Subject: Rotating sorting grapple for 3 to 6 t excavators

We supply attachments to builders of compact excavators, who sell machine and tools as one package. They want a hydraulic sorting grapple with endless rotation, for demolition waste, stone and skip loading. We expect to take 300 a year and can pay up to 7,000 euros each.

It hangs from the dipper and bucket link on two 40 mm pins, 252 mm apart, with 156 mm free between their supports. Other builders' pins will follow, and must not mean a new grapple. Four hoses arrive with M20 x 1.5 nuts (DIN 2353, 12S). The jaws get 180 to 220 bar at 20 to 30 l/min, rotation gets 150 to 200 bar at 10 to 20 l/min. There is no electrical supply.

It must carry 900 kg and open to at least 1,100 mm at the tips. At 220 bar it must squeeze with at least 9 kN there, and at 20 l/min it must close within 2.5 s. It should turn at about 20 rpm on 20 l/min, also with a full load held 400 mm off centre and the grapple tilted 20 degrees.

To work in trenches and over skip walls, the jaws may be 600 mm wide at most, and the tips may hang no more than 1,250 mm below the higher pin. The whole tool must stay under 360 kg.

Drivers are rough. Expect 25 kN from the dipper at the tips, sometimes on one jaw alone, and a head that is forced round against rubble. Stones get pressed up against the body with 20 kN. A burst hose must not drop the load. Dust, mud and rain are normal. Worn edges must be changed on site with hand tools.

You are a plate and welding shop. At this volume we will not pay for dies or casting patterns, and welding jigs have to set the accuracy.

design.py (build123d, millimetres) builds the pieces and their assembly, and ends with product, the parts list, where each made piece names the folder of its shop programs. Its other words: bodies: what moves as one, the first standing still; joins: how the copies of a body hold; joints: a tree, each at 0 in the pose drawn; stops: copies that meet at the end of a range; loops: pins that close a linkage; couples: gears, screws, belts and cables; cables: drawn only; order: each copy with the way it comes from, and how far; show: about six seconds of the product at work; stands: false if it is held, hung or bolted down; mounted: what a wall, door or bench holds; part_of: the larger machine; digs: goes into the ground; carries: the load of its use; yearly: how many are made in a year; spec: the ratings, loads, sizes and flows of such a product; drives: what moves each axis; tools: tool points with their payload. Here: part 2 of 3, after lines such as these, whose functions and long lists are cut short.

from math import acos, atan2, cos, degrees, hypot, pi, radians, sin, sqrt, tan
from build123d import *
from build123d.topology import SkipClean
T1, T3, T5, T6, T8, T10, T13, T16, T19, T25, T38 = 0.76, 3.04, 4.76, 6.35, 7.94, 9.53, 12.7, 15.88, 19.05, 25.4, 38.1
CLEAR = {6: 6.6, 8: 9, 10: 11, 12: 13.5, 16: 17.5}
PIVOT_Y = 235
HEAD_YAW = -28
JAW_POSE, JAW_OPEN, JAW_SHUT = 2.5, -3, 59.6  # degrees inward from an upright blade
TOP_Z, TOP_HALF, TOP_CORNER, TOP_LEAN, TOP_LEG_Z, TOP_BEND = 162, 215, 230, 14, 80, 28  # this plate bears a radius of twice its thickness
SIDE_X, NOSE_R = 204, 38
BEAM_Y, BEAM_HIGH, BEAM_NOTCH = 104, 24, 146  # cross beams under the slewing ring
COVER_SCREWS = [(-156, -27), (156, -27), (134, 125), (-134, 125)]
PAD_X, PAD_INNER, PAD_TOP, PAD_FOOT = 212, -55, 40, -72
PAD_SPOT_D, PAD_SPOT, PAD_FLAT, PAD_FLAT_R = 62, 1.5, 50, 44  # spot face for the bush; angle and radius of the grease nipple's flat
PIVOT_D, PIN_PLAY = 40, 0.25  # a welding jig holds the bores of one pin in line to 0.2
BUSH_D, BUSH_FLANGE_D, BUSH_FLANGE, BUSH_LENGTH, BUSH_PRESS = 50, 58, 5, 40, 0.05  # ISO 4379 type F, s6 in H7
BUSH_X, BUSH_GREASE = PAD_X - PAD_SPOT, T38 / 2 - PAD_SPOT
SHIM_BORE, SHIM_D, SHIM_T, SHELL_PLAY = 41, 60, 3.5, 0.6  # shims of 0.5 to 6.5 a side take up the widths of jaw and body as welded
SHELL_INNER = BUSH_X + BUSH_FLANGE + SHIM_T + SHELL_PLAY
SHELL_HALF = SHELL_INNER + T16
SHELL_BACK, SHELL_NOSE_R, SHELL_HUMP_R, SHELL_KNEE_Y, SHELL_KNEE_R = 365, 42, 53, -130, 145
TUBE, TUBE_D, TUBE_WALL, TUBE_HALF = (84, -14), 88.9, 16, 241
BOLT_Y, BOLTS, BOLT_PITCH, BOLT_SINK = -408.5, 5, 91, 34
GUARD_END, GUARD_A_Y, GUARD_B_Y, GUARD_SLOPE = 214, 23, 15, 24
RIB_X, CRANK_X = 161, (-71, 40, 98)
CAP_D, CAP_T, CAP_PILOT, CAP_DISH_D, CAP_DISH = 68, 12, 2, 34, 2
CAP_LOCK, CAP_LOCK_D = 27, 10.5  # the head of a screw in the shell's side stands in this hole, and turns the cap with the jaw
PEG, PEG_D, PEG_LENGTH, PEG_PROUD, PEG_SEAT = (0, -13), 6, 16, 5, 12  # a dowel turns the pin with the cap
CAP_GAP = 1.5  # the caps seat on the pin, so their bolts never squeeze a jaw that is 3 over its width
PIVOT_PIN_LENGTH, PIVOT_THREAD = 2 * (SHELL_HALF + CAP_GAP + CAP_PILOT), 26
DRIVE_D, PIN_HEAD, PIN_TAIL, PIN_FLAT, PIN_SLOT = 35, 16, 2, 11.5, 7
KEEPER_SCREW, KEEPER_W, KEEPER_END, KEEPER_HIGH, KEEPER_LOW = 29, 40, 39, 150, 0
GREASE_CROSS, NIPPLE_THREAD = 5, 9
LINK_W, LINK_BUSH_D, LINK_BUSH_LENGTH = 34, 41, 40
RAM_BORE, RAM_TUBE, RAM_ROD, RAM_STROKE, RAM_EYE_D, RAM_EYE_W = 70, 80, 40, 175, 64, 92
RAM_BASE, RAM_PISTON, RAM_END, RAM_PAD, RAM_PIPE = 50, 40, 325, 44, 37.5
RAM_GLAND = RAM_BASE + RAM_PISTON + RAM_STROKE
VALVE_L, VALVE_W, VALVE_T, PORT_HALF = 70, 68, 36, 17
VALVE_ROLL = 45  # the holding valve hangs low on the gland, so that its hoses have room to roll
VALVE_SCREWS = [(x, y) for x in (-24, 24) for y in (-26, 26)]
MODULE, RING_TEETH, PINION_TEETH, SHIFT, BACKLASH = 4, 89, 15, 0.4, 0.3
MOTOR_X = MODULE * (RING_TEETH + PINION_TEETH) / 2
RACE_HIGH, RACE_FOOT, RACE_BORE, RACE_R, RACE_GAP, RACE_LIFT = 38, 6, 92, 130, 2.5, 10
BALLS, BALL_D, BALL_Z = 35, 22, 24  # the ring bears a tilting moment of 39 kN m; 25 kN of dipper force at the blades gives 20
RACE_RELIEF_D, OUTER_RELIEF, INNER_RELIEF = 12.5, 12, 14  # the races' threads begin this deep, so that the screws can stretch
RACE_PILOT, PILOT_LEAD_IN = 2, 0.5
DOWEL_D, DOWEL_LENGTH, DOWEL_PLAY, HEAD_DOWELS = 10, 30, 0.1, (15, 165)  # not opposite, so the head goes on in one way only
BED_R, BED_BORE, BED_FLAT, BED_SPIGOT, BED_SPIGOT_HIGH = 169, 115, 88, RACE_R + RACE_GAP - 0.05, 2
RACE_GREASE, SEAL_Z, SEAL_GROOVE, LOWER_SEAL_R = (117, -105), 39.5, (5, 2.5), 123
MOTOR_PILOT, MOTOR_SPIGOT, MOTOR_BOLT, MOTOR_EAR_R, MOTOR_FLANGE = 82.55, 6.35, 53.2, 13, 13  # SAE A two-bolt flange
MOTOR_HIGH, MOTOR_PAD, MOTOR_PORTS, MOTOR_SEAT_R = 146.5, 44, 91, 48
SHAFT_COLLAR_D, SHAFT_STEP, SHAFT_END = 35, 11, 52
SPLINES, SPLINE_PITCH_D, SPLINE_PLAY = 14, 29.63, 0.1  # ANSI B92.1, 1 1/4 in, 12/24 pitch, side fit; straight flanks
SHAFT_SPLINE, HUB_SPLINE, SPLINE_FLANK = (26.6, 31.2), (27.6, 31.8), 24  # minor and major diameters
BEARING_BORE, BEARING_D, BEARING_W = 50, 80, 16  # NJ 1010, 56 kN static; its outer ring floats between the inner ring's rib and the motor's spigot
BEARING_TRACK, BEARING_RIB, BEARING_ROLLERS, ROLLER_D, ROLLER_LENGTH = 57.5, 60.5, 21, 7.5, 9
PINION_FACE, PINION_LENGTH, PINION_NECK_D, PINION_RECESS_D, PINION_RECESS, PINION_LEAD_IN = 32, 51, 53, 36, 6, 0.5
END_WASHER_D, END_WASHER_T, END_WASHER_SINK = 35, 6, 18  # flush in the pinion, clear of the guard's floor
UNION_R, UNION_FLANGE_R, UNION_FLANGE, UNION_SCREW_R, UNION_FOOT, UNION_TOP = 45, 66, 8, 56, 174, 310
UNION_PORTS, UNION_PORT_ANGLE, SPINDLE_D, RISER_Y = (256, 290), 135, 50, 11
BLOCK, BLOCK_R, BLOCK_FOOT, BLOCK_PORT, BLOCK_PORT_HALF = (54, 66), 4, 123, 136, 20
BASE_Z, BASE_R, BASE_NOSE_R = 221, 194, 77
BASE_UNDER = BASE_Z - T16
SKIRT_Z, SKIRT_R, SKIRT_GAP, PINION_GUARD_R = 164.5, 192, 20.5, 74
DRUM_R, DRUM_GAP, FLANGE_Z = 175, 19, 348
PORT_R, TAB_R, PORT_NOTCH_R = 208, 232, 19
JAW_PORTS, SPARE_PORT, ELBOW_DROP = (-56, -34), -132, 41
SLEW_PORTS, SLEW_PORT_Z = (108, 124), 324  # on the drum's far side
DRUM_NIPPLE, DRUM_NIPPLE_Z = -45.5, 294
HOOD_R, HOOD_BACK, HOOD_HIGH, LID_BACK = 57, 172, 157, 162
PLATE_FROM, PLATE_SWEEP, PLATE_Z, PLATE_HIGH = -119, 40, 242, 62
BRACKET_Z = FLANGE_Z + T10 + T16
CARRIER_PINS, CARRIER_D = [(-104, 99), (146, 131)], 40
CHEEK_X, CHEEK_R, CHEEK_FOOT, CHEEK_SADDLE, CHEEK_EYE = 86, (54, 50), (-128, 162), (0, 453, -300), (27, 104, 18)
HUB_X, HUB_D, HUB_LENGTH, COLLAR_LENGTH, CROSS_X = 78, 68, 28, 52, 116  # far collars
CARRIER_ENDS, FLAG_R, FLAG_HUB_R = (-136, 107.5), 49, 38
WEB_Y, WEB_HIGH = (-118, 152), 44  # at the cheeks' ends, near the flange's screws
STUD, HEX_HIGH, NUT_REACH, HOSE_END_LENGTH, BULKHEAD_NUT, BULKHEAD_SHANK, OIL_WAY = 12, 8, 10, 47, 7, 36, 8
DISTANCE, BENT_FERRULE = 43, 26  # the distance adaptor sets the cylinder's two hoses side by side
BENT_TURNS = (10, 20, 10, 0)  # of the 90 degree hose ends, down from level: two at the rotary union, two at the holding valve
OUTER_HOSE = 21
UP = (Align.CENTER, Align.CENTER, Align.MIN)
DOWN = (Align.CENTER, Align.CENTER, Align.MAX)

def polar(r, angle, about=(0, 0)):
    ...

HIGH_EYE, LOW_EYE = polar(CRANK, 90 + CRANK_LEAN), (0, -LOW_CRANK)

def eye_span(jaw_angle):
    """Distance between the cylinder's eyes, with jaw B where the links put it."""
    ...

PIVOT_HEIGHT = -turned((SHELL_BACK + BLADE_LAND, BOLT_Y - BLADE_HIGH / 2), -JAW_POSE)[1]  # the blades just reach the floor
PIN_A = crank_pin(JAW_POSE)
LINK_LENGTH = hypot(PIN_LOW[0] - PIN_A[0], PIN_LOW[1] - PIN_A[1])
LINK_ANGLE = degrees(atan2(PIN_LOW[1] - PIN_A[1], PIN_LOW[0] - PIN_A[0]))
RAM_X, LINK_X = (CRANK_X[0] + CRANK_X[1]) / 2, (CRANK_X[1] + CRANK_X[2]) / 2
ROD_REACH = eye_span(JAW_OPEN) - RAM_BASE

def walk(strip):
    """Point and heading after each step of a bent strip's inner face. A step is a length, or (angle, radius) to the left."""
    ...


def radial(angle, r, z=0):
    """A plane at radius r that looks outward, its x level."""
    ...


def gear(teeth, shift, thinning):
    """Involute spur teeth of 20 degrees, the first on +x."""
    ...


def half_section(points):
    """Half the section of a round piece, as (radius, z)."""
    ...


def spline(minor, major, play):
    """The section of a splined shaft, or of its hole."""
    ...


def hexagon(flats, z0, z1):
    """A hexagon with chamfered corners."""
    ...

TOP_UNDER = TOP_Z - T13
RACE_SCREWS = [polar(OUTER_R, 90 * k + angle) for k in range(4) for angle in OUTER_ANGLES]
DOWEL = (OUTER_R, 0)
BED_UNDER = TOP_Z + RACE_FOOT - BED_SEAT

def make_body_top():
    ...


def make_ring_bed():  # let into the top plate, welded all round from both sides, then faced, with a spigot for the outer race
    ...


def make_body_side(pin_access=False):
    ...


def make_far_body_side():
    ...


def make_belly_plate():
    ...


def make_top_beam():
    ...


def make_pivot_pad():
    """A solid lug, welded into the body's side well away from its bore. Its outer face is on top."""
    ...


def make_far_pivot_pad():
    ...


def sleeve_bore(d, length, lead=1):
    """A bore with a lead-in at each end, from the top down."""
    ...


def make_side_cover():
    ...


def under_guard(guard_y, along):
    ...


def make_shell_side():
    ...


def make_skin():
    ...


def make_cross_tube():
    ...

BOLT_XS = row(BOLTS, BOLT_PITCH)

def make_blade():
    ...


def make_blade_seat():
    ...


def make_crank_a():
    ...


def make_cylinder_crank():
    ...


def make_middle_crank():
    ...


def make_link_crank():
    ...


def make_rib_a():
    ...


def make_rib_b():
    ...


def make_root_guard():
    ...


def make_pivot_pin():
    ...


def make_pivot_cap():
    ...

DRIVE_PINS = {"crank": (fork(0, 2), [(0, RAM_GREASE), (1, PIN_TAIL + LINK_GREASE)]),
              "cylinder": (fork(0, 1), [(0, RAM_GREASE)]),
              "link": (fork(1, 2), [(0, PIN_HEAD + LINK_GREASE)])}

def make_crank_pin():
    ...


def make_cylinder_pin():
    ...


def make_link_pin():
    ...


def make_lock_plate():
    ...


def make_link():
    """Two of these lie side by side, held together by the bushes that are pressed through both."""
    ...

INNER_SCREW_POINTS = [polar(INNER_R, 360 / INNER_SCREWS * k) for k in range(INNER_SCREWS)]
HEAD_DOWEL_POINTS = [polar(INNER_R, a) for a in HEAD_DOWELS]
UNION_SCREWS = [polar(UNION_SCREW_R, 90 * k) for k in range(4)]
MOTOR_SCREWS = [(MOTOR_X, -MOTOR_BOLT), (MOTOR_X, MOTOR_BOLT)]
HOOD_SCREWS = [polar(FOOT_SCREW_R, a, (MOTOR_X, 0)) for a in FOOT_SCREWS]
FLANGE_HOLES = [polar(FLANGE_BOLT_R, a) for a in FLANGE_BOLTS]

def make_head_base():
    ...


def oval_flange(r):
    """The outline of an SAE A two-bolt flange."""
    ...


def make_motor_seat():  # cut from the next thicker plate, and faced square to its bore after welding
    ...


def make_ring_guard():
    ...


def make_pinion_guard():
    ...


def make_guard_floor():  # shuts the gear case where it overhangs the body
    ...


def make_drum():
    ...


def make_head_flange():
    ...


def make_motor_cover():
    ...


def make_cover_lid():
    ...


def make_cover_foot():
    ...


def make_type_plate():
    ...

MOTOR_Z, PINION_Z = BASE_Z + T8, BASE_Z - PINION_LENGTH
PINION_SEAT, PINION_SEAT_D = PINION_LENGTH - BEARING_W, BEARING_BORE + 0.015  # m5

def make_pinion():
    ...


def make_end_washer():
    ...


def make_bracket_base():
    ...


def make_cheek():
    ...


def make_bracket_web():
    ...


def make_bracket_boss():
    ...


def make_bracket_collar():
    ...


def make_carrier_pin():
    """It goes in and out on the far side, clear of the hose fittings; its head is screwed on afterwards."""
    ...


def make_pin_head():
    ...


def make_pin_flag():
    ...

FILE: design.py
# Bought units

def make_outer_race():
    with BuildPart() as part:
        with Locations((0, 0, RACE_FOOT)):
            add(extrude(gear(RING_TEETH, -SHIFT, BACKLASH / 2), amount=RACE_HIGH - RACE_FOOT, dir=(0, 0, 1), mode=Mode.PRIVATE))
        Cylinder(RACE_R + RACE_GAP, RACE_HIGH, align=UP, mode=Mode.SUBTRACT)
        with Locations((0, 0, BALL_Z)):
            Torus(RACE_R + RACE_GAP / 2, BALL_D / 2 + 0.2, mode=Mode.SUBTRACT)
        with Locations(*[Pos(x, y, RACE_FOOT) * Rot(180, 0, 0) for x, y in RACE_SCREWS]):
            CounterBoreHole(12 / 2, RACE_RELIEF_D / 2, OUTER_RELIEF)
        with Locations(DOWEL):
            Cylinder(DOWEL_D / 2 + DOWEL_PLAY, BED_UNDER + DOWEL_LENGTH + 3 - TOP_Z, align=UP, mode=Mode.SUBTRACT)
    return part.part


INNER_RACE_TOP = BASE_UNDER + RACE_PILOT - TOP_Z


def make_inner_race():
    with BuildPart() as part:
        revolve(half_section([(RACE_BORE, RACE_LIFT), (RACE_R, RACE_LIFT), (RACE_R, INNER_RACE_TOP - 0.3), (RACE_R - 0.3, INNER_RACE_TOP), (RACE_BORE, INNER_RACE_TOP)]), Axis.Z)
        with Locations((0, 0, SEAL_Z)):
            add(make_ring(2 * (RACE_R - SEAL_GROOVE[0]), 2 * RACE_R + 2, SEAL_GROOVE[1]), mode=Mode.SUBTRACT)
        with Locations((0, 0, RACE_LIFT)):
            add(make_ring(2 * LOWER_SEAL_R, 2 * (LOWER_SEAL_R + SEAL_GROOVE[1]), SEAL_GROOVE[0] - 1), mode=Mode.SUBTRACT)
        with Locations((0, 0, BALL_Z)):
            with PolarLocations(RACE_R + RACE_GAP / 2, BALLS, start_angle=RACE_GREASE[1] + 180 / BALLS):
                Sphere(BALL_D / 2, rotation=(0, 90, 0))
        with Locations(*[(x, y, INNER_RACE_TOP) for x, y in INNER_SCREW_POINTS]):
            CounterBoreHole(12 / 2, RACE_RELIEF_D / 2, INNER_RELIEF)
        with Locations(*[(x, y, INNER_RACE_TOP) for x, y in HEAD_DOWEL_POINTS]):
            Hole(DOWEL_D / 2, DOWEL_LENGTH - T16 + RACE_PILOT)
        with Locations((*polar(*RACE_GREASE), INNER_RACE_TOP)):
            Hole(GREASE_CROSS / 2, INNER_RACE_TOP - BALL_Z + 3)
        with Locations(radial(RACE_GREASE[1], RACE_GREASE[0], BALL_Z)):
            Cylinder(GREASE_CROSS / 2 - 0.5, BALL_D, align=UP, mode=Mode.SUBTRACT)
    return part.part


def make_ring_seal():
    """A lip strip, its foot squeezed into the inner race's groove."""
    low, high = SEAL_Z - 0.2, SEAL_Z + SEAL_GROOVE[1] + 0.2
    with BuildPart() as part:
        revolve(half_section([(RACE_R - 3.5, low), (RACE_R + 2.5, low), (RACE_R + 8, RACE_HIGH - 0.4), (RACE_R + 9.5, RACE_HIGH + 0.4),
                              (RACE_R + 3.5, high), (RACE_R - 3.5, high)]), Axis.Z)
    return part.part


def make_lower_seal():
    """The same strip in the inner race's underside, its lip on the ring bed."""
    inner, outer, bed = LOWER_SEAL_R - 0.2, LOWER_SEAL_R + SEAL_GROOVE[1] + 0.2, RACE_FOOT + BED_SPIGOT_HIGH
    with BuildPart() as part:
        revolve(half_section([(inner, RACE_LIFT + 3.5), (inner, RACE_LIFT - 0.3), (inner - 4.5, bed + 0.7), (inner - 4, bed - 0.4), (outer, bed + 0.8), (outer, RACE_LIFT + 3.5)]), Axis.Z)
    return part.part


def make_motor():
    with BuildPart() as part:
        extrude(oval_flange(MOTOR_PAD), amount=MOTOR_FLANGE, dir=(0, 0, 1))
        revolve(half_section([(0, -MOTOR_SPIGOT), (MOTOR_PILOT / 2 - 0.55, -MOTOR_SPIGOT), (MOTOR_PILOT / 2 - 0.03, 0.5 - MOTOR_SPIGOT), (MOTOR_PILOT / 2 - 0.03, 0),
                              (38, 0), (38, 50), (40, 56), (40, 104), (42, 104), (42, 126), (41, 126), (41, MOTOR_HIGH - 8), (0, MOTOR_HIGH - 8)]), Axis.Z)
        with Locations((0, 0, MOTOR_HIGH - 8)):
            with PolarLocations(31, 7):
                add(hexagon(13, 0, 8))
        with Locations((-MOTOR_PAD, 0, MOTOR_PORTS)):
            Box(24, VALVE_W, VALVE_L, align=(Align.MIN, Align.CENTER, Align.CENTER))
        with Locations(radial(180, MOTOR_PAD, MOTOR_PORTS)):
            with Locations(*RELIEF_SCREWS):
                Hole(6 / 2, 12)
            with Locations((-PORT_HALF, 0), (PORT_HALF, 0)):
                Hole(OIL_WAY / 2, 20)
        with Locations((0, -MOTOR_BOLT, MOTOR_FLANGE), (0, MOTOR_BOLT, MOTOR_FLANGE)):
            Hole(CLEAR[12] / 2)
        with Locations((0, 0, -SHAFT_STEP)):
            Cylinder(SHAFT_COLLAR_D / 2 + 0.05, SHAFT_STEP + 56, align=UP, mode=Mode.SUBTRACT)
    return part.part


RELIEF_SCREWS = [(x, y) for x in (-26, 26) for y in (-26, 26)]


def make_motor_shaft():
    with BuildPart() as part:
        with BuildSketch(Plane.XY.offset(-SHAFT_END)):
            Polygon(*spline(*SHAFT_SPLINE, -SPLINE_PLAY), align=None)
        extrude(amount=SHAFT_END - SHAFT_STEP)
        with Locations((0, 0, -SHAFT_STEP)):
            Cylinder(SHAFT_COLLAR_D / 2, SHAFT_STEP + 55.9, align=UP)
        with Locations((0, 0, -SHAFT_END)):
            Cylinder(8 / 2, 18, align=UP, mode=Mode.SUBTRACT)
    return part.part


def make_ring(bore, outside, high):
    with BuildPart() as part:
        Cylinder(outside / 2, high, align=UP)
        Cylinder(bore / 2, high, align=UP, mode=Mode.SUBTRACT)
    return part.part


ROLLER_Z = (BEARING_W - ROLLER_LENGTH) / 2


def make_bearing_inner_ring():
    with BuildPart() as part:
        add(make_ring(BEARING_BORE, BEARING_TRACK + 0.4, BEARING_W))
        add(make_ring(BEARING_BORE, BEARING_RIB, ROLLER_Z))
        with Locations((0, 0, ROLLER_Z)):
            with PolarLocations((BEARING_TRACK + ROLLER_D) / 2, BEARING_ROLLERS):
                Cylinder(ROLLER_D / 2, ROLLER_LENGTH, align=UP)
    return part.part


def make_bearing_outer_ring():
    with BuildPart() as part:
        add(make_ring(BEARING_TRACK + 1.6 * ROLLER_D, BEARING_D, BEARING_W))
        with Locations((0, 0, BEARING_W / 2)):
            Cylinder(BEARING_TRACK / 2 + ROLLER_D + 0.05, ROLLER_LENGTH + 0.1, mode=Mode.SUBTRACT)
    return part.part


def make_relief_valve():
    with BuildPart() as part:
        Box(VALVE_W, VALVE_L, VALVE_T, align=UP)
        with Locations(*[Pos(0, 0, VALVE_T / 2) * Rot(0, way * 90, 0) for way in (1, -1)]):
            add(hexagon(22, VALVE_W / 2, VALVE_W / 2 + 10))
        with Locations(*[(x, y, VALVE_T) for x, y in RELIEF_SCREWS]):
            Hole(CLEAR[6] / 2)
        with Locations((-PORT_HALF, 0, VALVE_T), (PORT_HALF, 0, VALVE_T)):
            CounterBoreHole(OIL_WAY / 2, 16 / 2, STUD + 3)
    return part.part


def make_holding_valve():
    with BuildPart() as part:
        Box(VALVE_L, VALVE_W, VALVE_T, align=UP)
        with Locations(radial(180, VALVE_L / 2, VALVE_T / 2)):
            add(hexagon(22, 0, 10))
        with Locations(*[(x, y, VALVE_T) for x, y in VALVE_SCREWS]):
            Hole(CLEAR[6] / 2)
        with Locations((0, -PORT_HALF, VALVE_T), (0, PORT_HALF, VALVE_T)):
            CounterBoreHole(OIL_WAY / 2, 16 / 2, STUD + 3)
    return part.part


def make_union_housing():
    with BuildPart() as part:
        revolve(half_section([(SPINDLE_D / 2 + 0.05, UNION_FOOT), (UNION_R - 1.5, UNION_FOOT), (UNION_R, UNION_FOOT + 1.5), (UNION_R, BASE_Z), (UNION_FLANGE_R, BASE_Z),
                              (UNION_FLANGE_R, BASE_Z + UNION_FLANGE), (UNION_R, BASE_Z + UNION_FLANGE), (UNION_R, UNION_TOP + 4), (0, UNION_TOP + 4), (0, UNION_TOP),
                              (SPINDLE_D / 2 + 4, UNION_TOP), (SPINDLE_D / 2 + 4, UNION_TOP - 5), (SPINDLE_D / 2 + 0.05, UNION_TOP - 5)]), Axis.Z)
        for z in UNION_PORTS:
            with Locations(radial(UNION_PORT_ANGLE, UNION_R - 3, z)):
                Cylinder(28 / 2, 10, align=UP, mode=Mode.SUBTRACT)
                Hole(16 / 2, STUD + 2)
                Hole(OIL_WAY / 2, UNION_R / 2)
        with Locations(*[(x, y, BASE_Z + UNION_FLANGE) for x, y in UNION_SCREWS]):
            Hole(CLEAR[8] / 2, UNION_FLANGE)
    return part.part


def make_union_spindle():
    with BuildPart() as part:
        with BuildSketch(Plane.XY.offset(BLOCK_FOOT)):
            RectangleRounded(*BLOCK, BLOCK_R)
        extrude(amount=UNION_FOOT - 0.5 - BLOCK_FOOT)
        revolve(half_section([(0, BLOCK_FOOT), (SPINDLE_D / 2, BLOCK_FOOT), (SPINDLE_D / 2, UNION_TOP - 4.9), (SPINDLE_D / 2 + 3.5, UNION_TOP - 4.9),
                              (SPINDLE_D / 2 + 3.5, UNION_TOP - 0.5), (0, UNION_TOP - 0.5)]), Axis.Z)
        for way, z in zip((-1, 1), UNION_PORTS):
            with Locations((0, 0, z)):
                Torus(SPINDLE_D / 2, OIL_WAY / 2 + 1, mode=Mode.SUBTRACT)
            with Locations((0, way * RISER_Y, BLOCK_PORT - 5)):  # the longer riser passes 5 inside the floor of the other's groove
                Cylinder(OIL_WAY / 2, z - BLOCK_PORT + 10, align=UP, mode=Mode.SUBTRACT)
            for level, reach in ((z, SPINDLE_D / 2), (BLOCK_PORT, BLOCK_PORT_HALF)):
                with Locations(radial(way * 90, RISER_Y, level)):
                    Cylinder(OIL_WAY / 2 - 0.25, reach - RISER_Y, align=UP, mode=Mode.SUBTRACT)
            with Locations(radial(180, BLOCK[0] / 2, BLOCK_PORT)):
                with Locations((-way * BLOCK_PORT_HALF, 0)):
                    Hole(16 / 2, STUD + 3)
                    Hole(OIL_WAY / 2, BLOCK[0] / 2 + OIL_WAY / 2 + 1)
    return part.part


VALVE_SEAT = Rot(VALVE_ROLL, 0, 0) * Pos(RAM_GLAND, 0, RAM_PAD) * Rot(0, 0, 180)  # on the barrel, its x toward the eye


def make_cylinder_barrel():
    """Along x from its eye. One port of the valve's pad leads straight in at the gland, the other through a pipe to the base."""
    run, sunk = RAM_GLAND - RAM_BASE, RAM_PIPE - RAM_PAD
    pipe = VALVE_SEAT * Pos(run / 2, -PORT_HALF, sunk) * Rot(0, 90, 0)
    with BuildPart() as part:
        Cylinder(RAM_EYE_D / 2, RAM_EYE_W)
        with Locations(radial(0, 0)):
            with Locations((0, 0, 22)):
                Cone(RAM_EYE_D / 2 - 4, RAM_TUBE / 2, 16, align=UP)
            with Locations((0, 0, 38)):
                Cylinder(RAM_TUBE / 2, RAM_END - 38, align=UP)
        with Locations(VALVE_SEAT):
            Box(VALVE_L, VALVE_W - 4, RAM_PAD - 10, align=DOWN)
        with Locations(pipe):
            with Locations((0, 0, run / 2)):
                Cylinder(OIL_WAY - 0.5, 18)  # this boss stays inside the eye's width, and passes the crank
            Cylinder(OIL_WAY / 2 + 2, run + 16)
            Cylinder(OIL_WAY / 2 - 0.5, run, mode=Mode.SUBTRACT)
        with Locations(VALVE_SEAT):
            for x, y, z, deep in ((run, -PORT_HALF, sunk + 2, 30), (0, -PORT_HALF, 0, 4 - sunk), (0, PORT_HALF, 0, 30)):
                with Locations((x, y, z)):
                    Cylinder(OIL_WAY / 2, deep, align=DOWN, mode=Mode.SUBTRACT)
            with Locations(*VALVE_SCREWS):
                Cylinder(6 / 2, 12, align=DOWN, mode=Mode.SUBTRACT)
        with Locations(radial(0, RAM_BASE)):
            Cylinder(RAM_BORE / 2, run, align=UP, mode=Mode.SUBTRACT)
            Cylinder(RAM_ROD / 2 + 0.05, RAM_END, align=UP, mode=Mode.SUBTRACT)
        Cylinder(DRIVE_D / 2, RAM_EYE_W, mode=Mode.SUBTRACT)
    return part.part


def make_cylinder_rod():
    """Along x from its eye to the piston."""
    with BuildPart() as part:
        Cylinder(RAM_EYE_D / 2, RAM_EYE_W)
        with Locations(radial(0, 0)):
            Cylinder(RAM_ROD / 2, ROD_REACH, align=UP)
        with Locations(radial(0, ROD_REACH)):
            Cylinder(RAM_BORE / 2 - 0.05, RAM_PISTON, align=DOWN)
        Cylinder(DRIVE_D / 2, RAM_EYE_W, mode=Mode.SUBTRACT)
    return part.part


def make_pivot_bush():
    r = (BUSH_D + BUSH_PRESS) / 2
    with BuildPart() as part:
        revolve(half_section([(BUSH_FLANGE_D / 2, -BUSH_FLANGE), (BUSH_FLANGE_D / 2, 0), (r, 0), (r, BUSH_LENGTH - BUSH_FLANGE - 2), (r - 0.6, BUSH_LENGTH - BUSH_FLANGE)]
                             + [(x, z - BUSH_FLANGE) for x, z in sleeve_bore(PIVOT_D, BUSH_LENGTH, 0.8)]), Axis.Z)
        with Locations(radial(0, 0, BUSH_GREASE)):
            Cylinder(GREASE_CROSS / 2, BUSH_D, align=UP, mode=Mode.SUBTRACT)
    return part.part


def make_link_bush():
    r, length = (LINK_BUSH_D + BUSH_PRESS) / 2, LINK_BUSH_LENGTH
    with BuildPart() as part:
        revolve(half_section([(r - 0.6, 0), (r, 2), (r, length - 2), (r - 0.6, length)] + sleeve_bore(DRIVE_D, length, 0.8)), Axis.Z)
    return part.part


# Fittings

def make_adaptor():
    with BuildPart() as part:
        add(hexagon(22, 0, HEX_HIGH))
        Cylinder(16 / 2, STUD, align=DOWN)
        Cylinder(20 / 2, HEX_HIGH + STUD, align=UP)
        Cylinder(OIL_WAY / 2, 100, mode=Mode.SUBTRACT)
    return part.part


def make_bulkhead():
    with BuildPart() as part:
        add(hexagon(27, 0, HEX_HIGH))
        Cylinder(20 / 2, BULKHEAD_SHANK, align=DOWN)
        Cylinder(20 / 2, HEX_HIGH + STUD, align=UP)
        Cylinder(OIL_WAY / 2, 100, mode=Mode.SUBTRACT)
    return part.part


def make_plain_nut(d, flats, high, collar=0):
    with BuildPart() as part:
        add(hexagon(flats, 0, high))
        if collar:
            with Locations((0, 0, high)):
                Cone(0.47 * flats, 0.4 * flats, collar, align=UP)
        Cylinder(d / 2, high + collar, align=UP, mode=Mode.SUBTRACT)
    return part.part


def union_nut():
    with BuildPart() as part:
        add(hexagon(24, 0, 17))
        Cylinder(20 / 2, NUT_REACH, align=UP, mode=Mode.SUBTRACT)
    return part.part


def make_hose_end():
    with BuildPart() as part:
        add(union_nut())
        revolve(half_section([(0, 17), (7, 17), (7, 21), (9, 21), (10, 23), (10, HOSE_END_LENGTH), (0, HOSE_END_LENGTH)]), Axis.Z)
        Cylinder(OIL_WAY / 2, HOSE_END_LENGTH, align=UP, mode=Mode.SUBTRACT)
    return part.part


SWEPT, FERRULE = dict(start=(0, 17), heading=90, steps=[10, (50, 36), 12], t=0), 36  # the tube of the swept hose end
BENT = dict(start=(0, 17), heading=90, steps=[3, (90, 20), 4], t=0)  # and of the 90 degree hose end


def tube_tip(tube):
    (x, z), heading = walk(tube)[-1]
    return Pos(x, 0, z) * Rot(0, 90 - heading, 0)


def tube_hose_end(tube, ferrule_d, ferrule):
    poses = walk(tube)
    with BuildPart() as part:
        add(union_nut())
        with BuildLine(Plane.XZ) as path:
            Line(poses[0][0], poses[1][0])
            JernArc(poses[1][0], (0, 1), tube["steps"][1][1], tube["steps"][1][0])
            Line(poses[2][0], poses[3][0])
        with BuildSketch(Plane.XY.offset(17)):
            Circle(7)
            Circle(OIL_WAY / 2, mode=Mode.SUBTRACT)
        sweep(path=path.line)
        with Locations(tube_tip(tube)):
            add(make_ring(OIL_WAY, ferrule_d, ferrule))
        Cylinder(OIL_WAY / 2, 17, align=UP, mode=Mode.SUBTRACT)
    return part.part


def make_swept_hose_end():
    return tube_hose_end(SWEPT, OUTER_HOSE + 1, FERRULE)


def make_bent_hose_end():
    return tube_hose_end(BENT, 20, BENT_FERRULE)


DISTANCE_NOSE = DISTANCE + NUT_REACH


def make_distance_adaptor():
    with BuildPart() as part:
        add(union_nut())
        revolve(half_section([(0, 17), (7, 17), (7, DISTANCE_NOSE - STUD), (20 / 2, DISTANCE_NOSE - STUD), (20 / 2, DISTANCE_NOSE), (0, DISTANCE_NOSE)]), Axis.Z)
        add(hexagon(22, DISTANCE_NOSE - STUD - HEX_HIGH, DISTANCE_NOSE - STUD))
        Cylinder(OIL_WAY / 2, DISTANCE_NOSE, align=UP, mode=Mode.SUBTRACT)
    return part.part


def make_swivel_elbow():
    with BuildPart() as part:
        add(union_nut())
        with Locations((0, 0, 17)):
            Cylinder(7, ELBOW_DROP - 17, align=UP)
        with Locations((0, 0, ELBOW_DROP)):
            Sphere(11)
        with Locations(radial(0, 0, ELBOW_DROP)):
            Cylinder(8, 14, align=UP)
        with Locations(radial(0, 12, ELBOW_DROP)):
            Cylinder(20 / 2, STUD, align=UP)
        Cylinder(OIL_WAY / 2, ELBOW_DROP + 3, align=UP, mode=Mode.SUBTRACT)
        with Locations(radial(0, 0, ELBOW_DROP)):
            Cylinder(OIL_WAY / 2 - 0.5, 12 + STUD, align=UP, mode=Mode.SUBTRACT)
    return part.part


def make_spare_coupling():
    with BuildPart() as part:
        add(union_nut())
        with Locations(Pos(0, 0, 15) * Rot(0, 10, 0)):
            add(revolve(half_section([(0, 0), (6, 0), (6, 36), (9, 38), (9, 64), (7, 66), (0, 66)]), Axis.Z, mode=Mode.PRIVATE))
    return part.part


def make_dust_cap():
    with BuildPart() as part:
        revolve(half_section([(10, 0), (12, 0), (12, 18), (6, 26), (3, 28), (3, 44), (0, 44), (0, NUT_REACH), (10, NUT_REACH)]), Axis.Z)
    return part.part


def make_grease_nipple(flats=11, shank=4.5, tail=0):
    with BuildPart() as part:
        add(hexagon(flats, 0, 3.5))
        revolve(half_section([(0, -shank), (5, -shank), (5, 0), (3.5, 3.5), (2.3, 6.5), (3.25, 8.5), (2.3, 10.5), (0, 10.5)]), Axis.Z)
        if tail:
            Cylinder(4, shank + tail, align=DOWN)
        Cylinder(1, 60, mode=Mode.SUBTRACT)
    return part.part


def make_line_connector():
    with BuildPart() as part:
        add(hexagon(12, 0, 12))
        Cylinder(10 / 2, 8, align=DOWN)
        Cylinder(2, 40, mode=Mode.SUBTRACT)
    return part.part


# Screws

def shank(d, length):
    return [(0, -length), (d / 2 - 0.6, -length), (d / 2, 0.6 - length)]


def make_headed_screw(d, length, head, key, socket):
    """head: its half section from the shank outward; key and socket: the hexagon's size and depth."""
    with BuildPart() as part:
        revolve(half_section(shank(d, length) + head + [(0, head[-1][1])]), Axis.Z)
        with BuildSketch(Plane.XY.offset(head[-1][1])):
            RegularPolygon(key / 2, 6, major_radius=False)
        extrude(amount=-socket, mode=Mode.SUBTRACT)
    return part.part


def make_cap_screw(d, length):
    r, key = {6: (5, 5), 8: (6.5, 6), 12: (9, 10)}[d]
    return make_headed_screw(d, length, [(d / 2, 0), (r, 0), (r, 0.9 * d), (r - 0.09 * d, d)], key, 0.55 * d)


def make_sunk_screw(d, length, head_d, key):
    return make_headed_screw(d, length, [(d / 2, (d - head_d) / 2), (head_d / 2, 0)], key, 0.4 * d)


def make_button_screw(d, length):
    r, high = 0.875 * d, 0.55 * d
    return make_headed_screw(d, length, [(d / 2, 0), (r, 0), (r, 0.15 * high), (0.9 * r, 0.4 * high), (0.68 * r, 0.75 * high), (0.44 * r, high)], 0.6 * d, 0.3 * d)


def make_hex_bolt(d, length):
    flats, high = {6: (10, 4), 10: (16, 6.4), 12: (18, 7.5)}[d]
    with BuildPart() as part:
        add(hexagon(flats, 0, high))
        revolve(half_section(shank(d, length) + [(d / 2, 0), (0, 0)]), Axis.Z)
    return part.part


def make_dowel(d, length):
    with BuildPart() as part:
        Cylinder(d / 2, length, align=UP)
        chamfer(part.edges().filter_by(GeomType.CIRCLE), 0.1 * d)
    return part.part


# Places

FLIP = Rot(180, 0, 0)
BODY = Pos(0, 0, PIVOT_HEIGHT)
SIDE = BODY * Plane.YZ.location
SIDE_BACK = BODY * Plane(origin=(0, 0, 0), x_dir=(0, -1, 0), z_dir=(-1, 0, 0)).location
HEAD = BODY * Rot(0, 0, HEAD_YAW)
CHEEK = HEAD * Pos(0, 0, BRACKET_Z) * Plane.YZ.location
JAW_A, JAW_B = (view * Pos(PIVOT_Y, 0, 0) * Rot(0, 0, -JAW_POSE) for view in (SIDE_BACK, SIDE))
JAWS = (JAW_A, JAW_B)
MOTOR = HEAD * Pos(MOTOR_X, 0, MOTOR_Z)
SHAFT = MOTOR * Rot(0, 0, HEAD_YAW * RING_TEETH / PINION_TEETH)
RELIEF = MOTOR * radial(180, MOTOR_PAD, MOTOR_PORTS).location
BARREL = SIDE_BACK * Pos(*PIN_A, -RAM_X)
HOLDING = BARREL * VALVE_SEAT
LINKS = SIDE * Pos(*PIN_A, LINK_X) * Rot(0, 0, LINK_ANGLE)
BLADES = [jaw * Plane(origin=(SHELL_BACK, BOLT_Y, 0), x_dir=(0, 0, -1), z_dir=(1, 0, 0)).location for jaw in JAWS]
GUARDS = [jaw * Pos(*under_guard(y, 0)) * Rot(0, 0, 180 - GUARD_SLOPE) * Rot(90, 0, 0) for jaw, y in zip(JAWS, (GUARD_A_Y, GUARD_B_Y))]
CAPS = [jaw * Rot(0, turn, 0) * Pos(0, 0, SHELL_HALF + CAP_GAP) for jaw in JAWS for turn in (0, 180)]
PIVOTS = [view * Pos(PIVOT_Y, 0, 0) for view in (SIDE_BACK, SIDE)]
BUSHES = [pivot * Rot(0, 0, PAD_FLAT) * Rot(turn, 0, 0) * Pos(0, 0, -BUSH_X) for pivot in PIVOTS for turn in (0, 180)]
COVERS = [view * Pos(0, 0, SIDE_X) for view in (SIDE, SIDE_BACK)]
# Each drive pin, from the crank's face that its lock plate lies on, z inward
PIN_SEATS = [JAW_A * Pos(*HIGH_EYE, T16 / 2 - CRANK_X[0]) * Rot(0, 0, KEEPER_HIGH) * FLIP,
             JAW_B * Pos(*HIGH_EYE, CRANK_X[0] - T16 / 2) * Rot(0, 0, KEEPER_HIGH),
             JAW_B * Pos(*LOW_EYE, CRANK_X[2] + T16 / 2) * Rot(0, 0, KEEPER_LOW) * FLIP]
PINS = [seat * Pos(0, 0, -PIN_HEAD) for seat in PIN_SEATS]
NIPPLES = ([bush * radial(0, PAD_FLAT_R, BUSH_GREASE).location for bush in BUSHES] + [pin * FLIP for pin in PINS]
           + [PINS[0] * Pos(0, 0, DRIVE_PINS["crank"][0]), HEAD * radial(180, SKIRT_R, (BASE_UNDER + SKIRT_Z) / 2).location])
REMOTE_NIPPLE = HEAD * radial(DRUM_NIPPLE, DRUM_R, DRUM_NIPPLE_Z).location
CONNECTOR = HEAD * Pos(*polar(*RACE_GREASE), BASE_Z)
PIN_ENDS = [CHEEK * Pos(*pin, CARRIER_ENDS[1]) for pin in CARRIER_PINS]
CROSS_BOLTS = [CHEEK * Pos(*pin, -CROSS_X) * Rot(0, 90, 0) for pin in CARRIER_PINS]
ADAPTORS = ([HEAD * radial(UNION_PORT_ANGLE, UNION_R - 3, z).location for z in UNION_PORTS]
            + [BODY * radial(180, BLOCK[0] / 2, BLOCK_PORT).location * Pos(x, 0) for x in (BLOCK_PORT_HALF, -BLOCK_PORT_HALF)]
            + [RELIEF * Pos(x, 0, VALVE_T) for x in (-PORT_HALF, PORT_HALF)]
            + [HOLDING * Pos(0, y, VALVE_T) for y in (-PORT_HALF, PORT_HALF)])
BULKHEADS = ([HEAD * Rot(0, 0, a) * Pos(PORT_R, 0, FLANGE_Z + T10) for a in (*JAW_PORTS, SPARE_PORT)]
             + [HEAD * radial(a, DRUM_R, SLEW_PORT_Z).location for a in SLEW_PORTS])
DRUM_SEAT = DRUM_R - sqrt((DRUM_R - T8) ** 2 - 13.3 ** 2)  # a nut's face on the drum's hollow side
BULKHEAD_NUTS = [place * Pos(0, 0, -wall) * FLIP for place, wall in zip(BULKHEADS, [T10] * 3 + [DRUM_SEAT] * 2)]
OVER, UNDER = Pos(0, 0, HEX_HIGH + STUD - NUT_REACH), Pos(0, 0, NUT_REACH - BULKHEAD_SHANK) * Rot(0, 180, 0)
ELBOWS = [place * UNDER for place in BULKHEADS[:2]] + [place * OVER for place in ADAPTORS[:2]]
ELBOW_ENDS = [elbow * radial(0, 12 + STUD - NUT_REACH, ELBOW_DROP).location for elbow in ELBOWS]
HOSE_ENDS = (ELBOW_ENDS[2:] + [place * OVER for place in ADAPTORS[4:6]] + ELBOW_ENDS[:2]
             + [place * UNDER for place in BULKHEADS[3:]] + [BULKHEADS[k] * OVER for k in (3, 4, 0)])
DISTANCE_PLACE = ADAPTORS[2] * OVER
BENT_ENDS = [place * Rot(0, 0, turn) for place, turn in zip([DISTANCE_PLACE * Pos(0, 0, DISTANCE), ADAPTORS[3] * OVER]
                                                            + [place * OVER * Rot(0, 0, 180) for place in ADAPTORS[6:]], BENT_TURNS)]
SWEPT_PLACE = BULKHEADS[1] * OVER * Rot(0, 0, -90 - JAW_PORTS[1])


if __name__ == "__main__":
    pad, far_pad, bush, shim, side_cover = make_pivot_pad(), make_far_pivot_pad(), make_pivot_bush(), make_ring(SHIM_BORE, SHIM_D, SHIM_T), make_side_cover()
    shell_side, skin, tube, seat, blade, guard = make_shell_side(), make_skin(), make_cross_tube(), make_blade_seat(), make_blade(), make_root_guard()
    crank_a, rib_a, rib_b, pivot_pin, cap = make_crank_a(), make_rib_a(), make_rib_b(), make_pivot_pin(), make_pivot_cap()
    link, link_bush, lock_plate = make_link(), make_link_bush(), make_lock_plate()
    cheek, web, hub, collar, carrier_pin = make_cheek(), make_bracket_web(), make_bracket_boss(), make_bracket_collar(), make_carrier_pin()
    adaptor, bulkhead, bulkhead_nut, hose_end, elbow = make_adaptor(), make_bulkhead(), make_plain_nut(20, 27, BULKHEAD_NUT), make_hose_end(), make_swivel_elbow()
    m6x12, m6x45, m8x20, m12x35, m12x50 = (make_cap_screw(*size) for size in ((6, 12), (6, 45), (8, 20), (12, 35), (12, 50)))

    blade_bolt, blade_nut, flange_nut, cross_nut = make_sunk_screw(16, 55, 33.6, 10), make_plain_nut(16, 24, 13, 3), make_plain_nut(12, 18, 10.8, 3.6), make_plain_nut(10, 16, 8.4, 3)
    cap_bolt, race_bolt, hood_bolt, cover_screw = make_hex_bolt(12, 30), make_hex_bolt(12, 55), make_hex_bolt(6, 16), make_button_screw(10, 20)
    washer10, washer12, wide_washer, wedge_lock = make_ring(10.5, 20, 2), make_ring(13, 24, 2.5), make_ring(13, 37, 3), make_ring(13, 19.5, 2)
    bent_end, nipple, peg, dowel = make_bent_hose_end(), make_grease_nipple(), make_dowel(PEG_D, PEG_LENGTH), make_dowel(DOWEL_D, DOWEL_LENGTH)
    outer_seats = [BODY * Pos(x, y, BED_UNDER) * FLIP for x, y in RACE_SCREWS]
    inner_seats = [HEAD * Pos(x, y, BASE_Z) for x, y in INNER_SCREW_POINTS]
    bearing = Pos(0, 0, PINION_Z + PINION_SEAT - MOTOR_Z)
    end_washer = SHAFT * Pos(0, 0, PINION_Z + PINION_RECESS - MOTOR_Z) * FLIP
    assembly = Compound(children=[
        HEAD * Pos(0, 0, BRACKET_Z - T16) * make_bracket_base(),  # Bracket base-1
        *[CHEEK * Pos(0, 0, z) * cheek for z in (CHEEK_X, -CHEEK_X - T16)],  # Cheek
        *[HEAD * Pos(0, y + T8 / 2, BRACKET_Z) * Rot(90, 0, 0) * web for y in WEB_Y],  # Bracket web
        *[CHEEK * Pos(*pin, HUB_X) * hub for pin in CARRIER_PINS],  # Bracket boss
        *[CHEEK * Pos(*pin, -HUB_X) * FLIP * collar for pin in CARRIER_PINS],  # Bracket collar
        *[CHEEK * Pos(*pin, CARRIER_ENDS[0]) * carrier_pin for pin in CARRIER_PINS],  # Carrier pin
        PIN_ENDS[0] * make_pin_flag(),  # Pin flag-1
        PIN_ENDS[1] * make_pin_head(),  # Pin head-1
        *[place * Pos(0, 0, T8) * wide_washer for place in PIN_ENDS],  # Pin washer
        *[place * Pos(0, 0, T8 + 3) * cap_bolt for place in PIN_ENDS],  # Pin bolt
        CROSS_BOLTS[0] * Pos(0, 0, HUB_D / 2) * make_hex_bolt(10, 130),  # Long cross bolt-1
        CROSS_BOLTS[1] * Pos(0, 0, HUB_D / 2) * make_hex_bolt(10, 90),  # Cross bolt-1
        *[place * FLIP * Pos(0, 0, HUB_D / 2) * cross_nut for place in CROSS_BOLTS],  # Cross nut
        *[HEAD * Pos(x, y, BRACKET_Z) * m12x50 for x, y in FLANGE_HOLES],  # Flange screw
        *[HEAD * Pos(x, y, FLANGE_Z) * FLIP * washer12 for x, y in FLANGE_HOLES],  # Flange washer
        *[HEAD * Pos(x, y, FLANGE_Z - 2.5) * FLIP * flange_nut for x, y in FLANGE_HOLES],  # Flange nut
        HEAD * Pos(0, 0, FLANGE_Z) * make_head_flange(),  # Head flange-1
        HEAD * Pos(0, 0, BASE_Z) * make_drum(),  # Drum-1
        HEAD * Pos(0, 0, BASE_UNDER) * make_head_base(),  # Head base-1
        HEAD * Pos(0, 0, SKIRT_Z) * make_ring_guard(),  # Ring guard-1
        HEAD * Pos(0, 0, SKIRT_Z) * make_pinion_guard(),  # Pinion guard-1
        HEAD * Pos(0, 0, SKIRT_Z) * make_guard_floor(),  # Guard floor-1
        HEAD * Pos(0, 0, PLATE_Z) * make_type_plate(),  # Type plate-1
        HEAD * Pos(0, 0, BASE_Z) * make_motor_cover(),  # Motor cover-1
        HEAD * Pos(0, 0, BASE_Z + HOOD_HIGH) * make_cover_lid(),  # Cover lid-1
        HEAD * Pos(MOTOR_X, 0, BASE_Z) * make_cover_foot(),  # Cover foot-1
        HEAD * Pos(MOTOR_X, 0, BASE_Z) * make_motor_seat(),  # Motor seat-1
        *[HEAD * Pos(x, y, BASE_Z + T3) * hood_bolt for x, y in HOOD_SCREWS],  # Foot screw
        MOTOR * make_motor(),  # Motor-1
        SHAFT * make_motor_shaft(),  # Motor shaft-1
        *[HEAD * Pos(x, y, MOTOR_Z + MOTOR_FLANGE) * wedge_lock for x, y in MOTOR_SCREWS],  # Motor washer
        *[HEAD * Pos(x, y, MOTOR_Z + MOTOR_FLANGE + 2) * m12x35 for x, y in MOTOR_SCREWS],  # Motor screw
        RELIEF * make_relief_valve(),  # Relief valve-1
        *[place * Pos(x, y, VALVE_T) * m6x45 for place, points in ((RELIEF, RELIEF_SCREWS), (HOLDING, VALVE_SCREWS)) for x, y in points],  # Valve screw
        SHAFT * Pos(0, 0, PINION_Z - MOTOR_Z) * make_pinion(),  # Pinion-1
        end_washer * make_end_washer(),  # End washer-1
        end_washer * Pos(0, 0, END_WASHER_T - 0.05) * make_sunk_screw(8, 20, 17.9, 5),  # End screw-1
        SHAFT * bearing * make_bearing_inner_ring(),  # Bearing inner ring-1
        MOTOR * bearing * make_bearing_outer_ring(),  # Bearing outer ring-1
        HEAD * Pos(0, 0, TOP_Z) * make_inner_race(),  # Inner race-1
        BODY * Pos(0, 0, TOP_Z) * make_outer_race(),  # Outer race-1
        HEAD * Pos(0, 0, TOP_Z) * make_ring_seal(),  # Ring seal-1
        HEAD * Pos(0, 0, TOP_Z) * make_lower_seal(),  # Lower seal-1
        *[place * wedge_lock for place in outer_seats + inner_seats],  # Race washer
        *[place * Pos(0, 0, 2) * m12x50 for place in inner_seats],  # Inner race screw
        *[place * Pos(0, 0, 2) * race_bolt for place in outer_seats],  # Outer race screw
        BODY * Pos(*DOWEL, BED_UNDER) * dowel,  # Dowel-1
        *[HEAD * Pos(x, y, BASE_Z - DOWEL_LENGTH) * dowel for x, y in HEAD_DOWEL_POINTS],  # Head dowel
        BODY * Pos(0, 0, BED_UNDER) * make_ring_bed(),  # Ring bed-1
        HEAD * make_union_housing(),  # Union housing-1
        BODY * make_union_spindle(),  # Union spindle-1
        *[HEAD * Pos(x, y, BASE_Z + UNION_FLANGE) * m8x20 for x, y in UNION_SCREWS],  # Union screw
        SIDE * make_body_top(),  # Body top-1
        SIDE * Pos(0, 0, SIDE_X - T13) * make_body_side(),  # Body side-1
        SIDE * Pos(0, 0, -SIDE_X) * make_far_body_side(),  # Far body side-1
        SIDE * make_belly_plate(),  # Belly plate-1
        *[BODY * Pos(0, y + T25 / 2, TOP_UNDER) * Rot(90, 0, 0) * make_top_beam() for y in (-BEAM_Y, BEAM_Y)],  # Top beam
        *[pivot * Pos(0, 0, PAD_X - T38) * pad for pivot in PIVOTS],  # Pivot pad
        *[pivot * Rot(0, 180, 0) * Pos(0, 0, PAD_X - T38) * far_pad for pivot in PIVOTS],  # Far pivot pad
        *[place * bush for place in BUSHES],  # Pivot bush
        *[place * Pos(0, 0, -BUSH_FLANGE - SHIM_T) * shim for place in BUSHES],  # Pivot shim
        *[place * side_cover for place in COVERS],  # Side cover
        *[place * Pos(x, y, T5) * washer10 for place in COVERS for x, y in COVER_SCREWS],  # Cover washer
        *[place * Pos(x, y, T5 + 2) * cover_screw for place in COVERS for x, y in COVER_SCREWS],  # Cover screw
        *[jaw * Pos(0, 0, z) * shell_side for jaw in JAWS for z in (SHELL_INNER, -SHELL_HALF)],  # Shell side
        *[jaw * skin for jaw in JAWS],  # Skin
        *[jaw * Pos(*TUBE) * tube for jaw in JAWS],  # Cross tube
        *[place * seat for place in BLADES],  # Blade seat
        *[place * blade for place in BLADES],  # Blade
        *[place * Pos(x, 0, 0.2 - T19) * FLIP * blade_bolt for place in BLADES for x in BOLT_XS],  # Blade bolt
        *[place * Pos(x, 0, T16) * blade_nut for place in BLADES for x in BOLT_XS],  # Blade nut
        *[JAW_A * Pos(0, 0, -x - T16 / 2) * crank_a for x in CRANK_X],  # Crank A
        JAW_B * Pos(0, 0, CRANK_X[0] - T16 / 2) * make_cylinder_crank(),  # Cylinder crank-1
        JAW_B * Pos(0, 0, CRANK_X[1] - T16 / 2) * make_middle_crank(),  # Middle crank-1
        JAW_B * Pos(0, 0, CRANK_X[2] - T16 / 2) * make_link_crank(),  # Link crank-1
        *[JAW_A * Pos(0, 0, x - T8 / 2) * rib_a for x in (RIB_X, -RIB_X)],  # Rib A
        *[JAW_B * Pos(0, 0, x - T8 / 2) * rib_b for x in (RIB_X, -RIB_X)],  # Rib B
        *[place * guard for place in GUARDS],  # Root guard
        *[jaw * Pos(0, 0, -PIVOT_PIN_LENGTH / 2) * pivot_pin for jaw in JAWS],  # Pivot pin
        *[place * cap for place in CAPS],  # Pivot cap
        *[place * Pos(0, 0, CAP_T - CAP_DISH) * cap_bolt for place in CAPS],  # Cap bolt
        *[place * Pos(0, CAP_LOCK, -CAP_GAP) * m6x12 for place in CAPS],  # Cap lock screw
        *[place * Pos(*PEG, CAP_PILOT + PEG_PROUD - PEG_LENGTH) * peg for place in CAPS],  # Cap dowel
        PINS[0] * make_crank_pin(),  # Crank pin-1
        PINS[1] * make_cylinder_pin(),  # Cylinder pin-1
        PINS[2] * make_link_pin(),  # Link pin-1
        *[place * FLIP * lock_plate for place in PIN_SEATS],  # Lock plate
        *[place * FLIP * Pos(KEEPER_SCREW, 0, T6) * m8x20 for place in PIN_SEATS],  # Lock plate screw
        *[LINKS * Pos(0, 0, z) * link for z in (0, -T19)],  # Link
        *[LINKS * Pos(x, 0, -LINK_BUSH_LENGTH / 2) * link_bush for x in (0, LINK_LENGTH)],  # Link bush
        BARREL * make_cylinder_barrel(),  # Cylinder barrel-1
        SIDE * Pos(*PIN_A, RAM_X) * make_cylinder_rod(),  # Cylinder rod-1
        HOLDING * make_holding_valve(),  # Holding valve-1
        *[place * adaptor for place in ADAPTORS],  # Adaptor
        *[place * bulkhead for place in BULKHEADS],  # Bulkhead
        *[place * bulkhead_nut for place in BULKHEAD_NUTS],  # Bulkhead nut
        *[place * elbow for place in ELBOWS],  # Swivel elbow
        *[place * hose_end for place in HOSE_ENDS],  # Hose end
        DISTANCE_PLACE * make_distance_adaptor(),  # Distance adaptor-1
        *[place * bent_end for place in BENT_ENDS],  # Bent hose end
        SWEPT_PLACE * make_swept_hose_end(),  # Swept hose end-1
        BULKHEADS[2] * OVER * make_spare_coupling(),  # Spare coupling-1
        BULKHEADS[2] * UNDER * make_dust_cap(),  # Dust cap-1
        *[place * nipple for place in NIPPLES],  # Grease nipple
        REMOTE_NIPPLE * make_grease_nipple(15, T8, 8),  # Remote nipple-1
        CONNECTOR * make_line_connector(),  # Line connector-1
    ])


def copies(name, *numbers):
    """Name-1 to Name-n for one number n, else the copies from the first number to the second."""
    first, last = (1, *numbers)[-2:]
    return [f"{name}-{k}" for k in range(first, last + 1)]


def point(place, x=0, y=0, z=0):
    return [round(v, 3) for v in (place * Pos(x, y, z)).position]


def way(place, x=0, y=0, z=1):
    return [round(v, 5) for v in ((place * Pos(x, y, z)).position - place.position).normalized()]


def made(name, material="structural steel S355", finish="#16171c paint", **more):
    return {name: {"folder": name.lower().replace(" ", "_"), "material": material, "finish": finish, **more}}


def bought(name, what, grams=None, finish="zinc steel", material="steel", **more):
    return {name: {"bought": what, "finish": finish, **({"grams": grams, "material": material} if grams else {}), **more}}


def thread(male, d, pitch, place, z0, z1):
    return {"male": male, "d": d, "pitch": pitch, "from": point(place, z=z0), "to": point(place, z=z1)}


def put(names, come=None, travel=60, **more):
    return {"put": [names] if isinstance(names, str) else names, **({"from": come, "travel": travel} if come else {}), **more}


def each(name, places, numbers, travel=40, sign=1):
    """One step for each of these copies, along its own axis."""
    return [put(f"{name}-{k}", way(places[k - 1], z=sign), travel) for k in numbers]


def group(name, *steps):
    return {"group": name, "steps": list(steps)}


def ferrule(number, bent=False):
    """The end of the ferrule of a straight hose end, or of a bent one."""
    return BENT_ENDS[number - 1] * tube_tip(BENT) * Pos(0, 0, BENT_FERRULE) if bent else HOSE_ENDS[number - 1] * Pos(0, 0, HOSE_END_LENGTH)


def mouth(body, number, outward=True, bent=False):
    """Where a hose leaves a hose end, or runs into it."""
    place = ferrule(number, bent)
    return [body, point(place), way(place, z=1 if outward else -1)]


def flow(first, last, bar, bent=False):
    """The oil's way through the fittings between two hose ends, of which the last may be bent."""
    return {"of": "hydraulic oil", "bar": bar, "in": point(ferrule(first), z=-4), "out": point(ferrule(last, bent), z=-4), "bore": 6}


def hose(d, start, body, frame, points, end=None):
    """A hose from start through points of that frame, each (x, y, z) or (x, y, z, heading)."""
    spots = [Vector(start[1])] + [Vector(point(frame, *p[:3])) for p in points] + ([Vector(end[1])] if end else [])
    through = [start]
    for k, p in enumerate(points, 1):
        before, after = (spots[k] - spots[k - 1]).normalized(), (spots[min(k + 1, len(spots) - 1)] - spots[k])
        heading = way(frame, *polar(1, p[3]), 0) if len(p) > 3 else list((before + after.normalized() if after.length else before).normalized())
        through.append([body, list(spots[k]), heading])
    return {"d": d, "finish": "black rubber", "through": through + ([end] if end else [])}


O, X, Y, Z = Location(), [1, 0, 0], [0, 1, 0], [0, 0, 1]
XM, YM, ZM = [-1, 0, 0], [0, -1, 0], [0, 0, -1]
OUT, IN, YELLOW, WEAR = way(HEAD, 1, 0, 0), way(HEAD, -1, 0, 0), "#f2a010 paint", "wear steel 450 HB"
NUT_THREAD = [thread(False, 20, 1.5, O, 0, NUT_REACH)]
RING = "four-point ball slewing ring 361 x 184 x 39, balls 22, sealed on both sides, hardened outer teeth m4 z89"
ORBITAL = "orbital hydraulic motor 160 cm3, 200 bar inlet, 175 bar across, SAE A flange, splined shaft 1 1/4 in 14T"
ROLLER_BEARING = "cylindrical roller bearing NJ 1010, 50 x 80 x 16, packed with grease"
WEDGE_LOCK = "wedge-lock washer pair M12, 13 x 19.5 x 2"
UNION = "hydraulic rotary union, two passages, 350 bar"
RAM = "double-acting hydraulic cylinder 70/40 x 175, 280 bar, bushed eyes 35"
SWEPT_MOUTH = ["head", point(SWEPT_PLACE * tube_tip(SWEPT), z=FERRULE), way(SWEPT_PLACE * tube_tip(SWEPT))]
SHUT, OPEN = JAW_SHUT - JAW_POSE, JAW_OPEN - JAW_POSE
RAM_SHUT, RAM_OPEN = (round(eye_span(a) - eye_span(JAW_POSE), 2) for a in (JAW_SHUT, JAW_OPEN))
CRANKS = [copies("Crank A", 3), ["Cylinder crank-1", "Middle crank-1", "Link crank-1"]]
RIBS = [copies("Rib A", 2), copies("Rib B", 2)]
SIDES = ["Body side-1", "Far body side-1"]
PADS = [f"{name}-{j}" for j in (1, 2) for name in ("Far pivot pad", "Pivot pad")]
OUTER_SCREWS = len(RACE_SCREWS)


def of_jaw(j):
    """The copies that both jaws have: j is 1 for jaw A, 2 for jaw B."""
    return ([f"{name}-{j}" for name in ("Skin", "Cross tube", "Blade seat", "Blade", "Root guard", "Pivot pin")] + CRANKS[j - 1] + RIBS[j - 1]
            + [c for name in ("Shell side", "Pivot shim", "Pivot cap", "Cap bolt", "Cap lock screw", "Cap dowel") for c in copies(name, 2 * j - 1, 2 * j)]
            + [c for name in ("Blade bolt", "Blade nut") for c in copies(name, BOLTS * (j - 1) + 1, BOLTS * j)])


def shell_welds(j):
    tube, skin, seat, guard = (f"{name}-{j}" for name in ("Cross tube", "Skin", "Blade seat", "Root guard"))
    return ([[skin, tube], [skin, seat]] + [[side, other] for side in copies("Shell side", 2 * j - 1, 2 * j) for other in (tube, skin, seat)]
            + [[plate, other] for plate in CRANKS[j - 1] + RIBS[j - 1] for other in (tube, skin, guard)])


def shell_steps(j):
    jaw, blade, (first, second) = JAWS[j - 1], BLADES[j - 1], copies("Shell side", 2 * j - 1, 2 * j)
    return [put(f"Cross tube-{j}"), put(f"Skin-{j}", way(jaw, 1, 0, 0), 60),
            *[put(crank, X, 420) for crank in CRANKS[j - 1]], put(RIBS[j - 1], way(jaw, 0, 1, 0), 80),
            put(first, way(jaw), 60), put(second, way(jaw, z=-1), 60), put(f"Blade seat-{j}", way(blade), 60), put(f"Root guard-{j}", way(GUARDS[j - 1]), 60)]


def blade_steps(j):
    span, blade = (BOLTS * (j - 1) + 1, BOLTS * j), BLADES[j - 1]
    return [put(f"Blade-{j}", way(blade), 60), put(copies("Blade bolt", *span), way(blade, z=-1), 70), put(copies("Blade nut", *span), way(blade), 40)]


def pivot_steps(j):
    ends = (2 * j - 1, 2 * j)
    return [put(copies("Pivot shim", *ends), way(JAWS[j - 1], 0, 1, 0), 90), put(f"Pivot pin-{j}", X, 500),
            *[step for name in ("Cap dowel", "Cap lock screw", "Pivot cap", "Cap bolt") for step in each(name, CAPS, ends)]]


def pin_steps(k, name, travel, *onward):
    """A drive pin, its lock plate and that plate's screw."""
    seat = PIN_SEATS[k - 1]
    slide = [[30 * v for v in way(seat, 1, 0, 0)], *onward]
    return [put(name, way(seat, z=-1), travel), put(f"Lock plate-{k}", path=slide), put(f"Lock plate screw-{k}", way(seat, z=-1), 30)]


# All are MAG fillet welds, on both sides of the ring bed, the pivot pads, the belly plate and the drum; their beads are not drawn
WELDS = ([["Bracket base-1", c] for c in copies("Cheek", 2) + copies("Bracket web", 2)] + [[c, w] for c in copies("Cheek", 2) for w in copies("Bracket web", 2)]
         + [["Cheek-1", c] for c in copies("Bracket boss", 2)] + [["Cheek-2", c] for c in copies("Bracket collar", 2)]
         + [["Drum-1", "Head flange-1"], ["Ring guard-1", "Pinion guard-1"], ["Pinion guard-1", "Guard floor-1"]]
         + [["Head base-1", c] for c in ("Drum-1", "Motor seat-1", "Ring guard-1", "Pinion guard-1")] + [["Motor cover-1", c] for c in ("Cover lid-1", "Cover foot-1")]
         + [[side, c] for side in SIDES for c in ("Body top-1", "Belly plate-1", *copies("Top beam", 2))] + [["Body top-1", c] for c in copies("Top beam", 2) + ["Ring bed-1"]]
         + [["Ring bed-1", c] for c in copies("Top beam", 2)] + [[SIDES[s], pad] for pad, s in zip(PADS, (0, 1, 1, 0))] + shell_welds(1) + shell_welds(2))

product = {
    "name": "Rotating sorting grapple",
    "yearly": 300,
    "part_of": "excavator", "stands": False, "mounted": copies("Carrier pin", 2), "digs": copies("Blade", 2),
    "pieces": {
        **{k: v for name in ("Bracket base", "Cheek", "Bracket web", "Bracket boss", "Bracket collar", "Head flange", "Drum", "Head base", "Motor seat", "Ring bed",
                             "Ring guard", "Pinion guard", "Guard floor", "Body side", "Far body side", "Top beam", "Pivot pad", "Far pivot pad", "Side cover",
                             "Cross tube", "Blade seat", "Crank A", "Cylinder crank", "Middle crank", "Link crank", "Rib A", "Rib B", "Root guard", "Pivot cap", "Link") for k, v in made(name).items()},
        **made("Body top", "structural steel S500MC"),
        **made("Shell side", WEAR), **made("Skin", WEAR), **made("Belly plate", WEAR),
        **made("Blade", WEAR, YELLOW),
        **made("Motor cover", "mild steel S235", YELLOW), **made("Cover lid", "mild steel S235", YELLOW), **made("Cover foot", "mild steel S235", YELLOW),
        **made("Type plate", "stainless steel 304", "stainless steel"),
        **made("Carrier pin", "alloy steel 42CrMo4", "zinc steel"), **made("Pin flag", finish="zinc steel"), **made("Pin head", finish="zinc steel"),
        **made("Pivot pin", "alloy steel 34CrNiMo6", "steel"),  # quenched and tempered to yield from 900 MPa
        **{k: v for name in ("Crank pin", "Cylinder pin", "Link pin") for k, v in made(name, "alloy steel 42CrMo4", "steel").items()},
        **made("Lock plate", finish="zinc steel"), **made("Pinion", "case-hardening steel 16MnCr5", "steel"), **made("End washer", "steel C45", "zinc steel"),
        **bought("Outer race", RING, 9000, "steel", threads=[thread(False, 12, 1.75, Pos(x, y), RACE_FOOT + OUTER_RELIEF, RACE_HIGH) for x, y in RACE_SCREWS]),
        **bought("Inner race", RING, 7700, "steel", threads=[thread(False, 12, 1.75, Pos(x, y), INNER_RACE_TOP - INNER_RELIEF, RACE_LIFT) for x, y in INNER_SCREW_POINTS]),
        **bought("Motor", ORBITAL, 5800, "black paint", "cast iron",
                 threads=[thread(False, 6, 1, radial(180, MOTOR_PAD, MOTOR_PORTS).location * Pos(x, y), 0, -12) for x, y in RELIEF_SCREWS]),
        **bought("Motor shaft", ORBITAL, 700, "steel", threads=[thread(False, 8, 1.25, O, -SHAFT_END, 18 - SHAFT_END)]),
        **bought("Relief valve", "crossover relief valve, set to 170 bar, 40 l/min, flanged to the motor", 1250,
                 threads=[thread(False, 16, 1.5, Pos(x, 0, VALVE_T), 0, -STUD - 3) for x in (-PORT_HALF, PORT_HALF)]),
        **bought("Union housing", UNION, 5250, "steel", threads=[thread(False, 16, 1.5, radial(UNION_PORT_ANGLE, UNION_R - 3, z).location, 0, -STUD - 2) for z in UNION_PORTS]),
        **bought("Union spindle", UNION, 3250, "steel",
                 threads=[thread(False, 16, 1.5, radial(180, BLOCK[0] / 2, BLOCK_PORT).location * Pos(x, 0), 0, -STUD - 3) for x in (-BLOCK_PORT_HALF, BLOCK_PORT_HALF)]),
        **bought("Cylinder barrel", RAM, 7200, "black paint", threads=[thread(False, 6, 1, VALVE_SEAT * Pos(x, y), 0, -12) for x, y in VALVE_SCREWS]),
        **bought("Cylinder rod", RAM, 5500, "chrome"),
        **bought("Holding valve", "overcentre load-holding valve, set to 260 bar, 60 l/min, flanged to the cylinder", 1200,
                 threads=[thread(False, 16, 1.5, Pos(0, y, VALVE_T), 0, -STUD - 3) for y in (-PORT_HALF, PORT_HALF)]),
        **bought("Bearing inner ring", ROLLER_BEARING, 150, "steel"), **bought("Bearing outer ring", ROLLER_BEARING, 125, "steel"),
        **bought("Motor washer", WEDGE_LOCK, 3), **bought("Race washer", WEDGE_LOCK, 3),
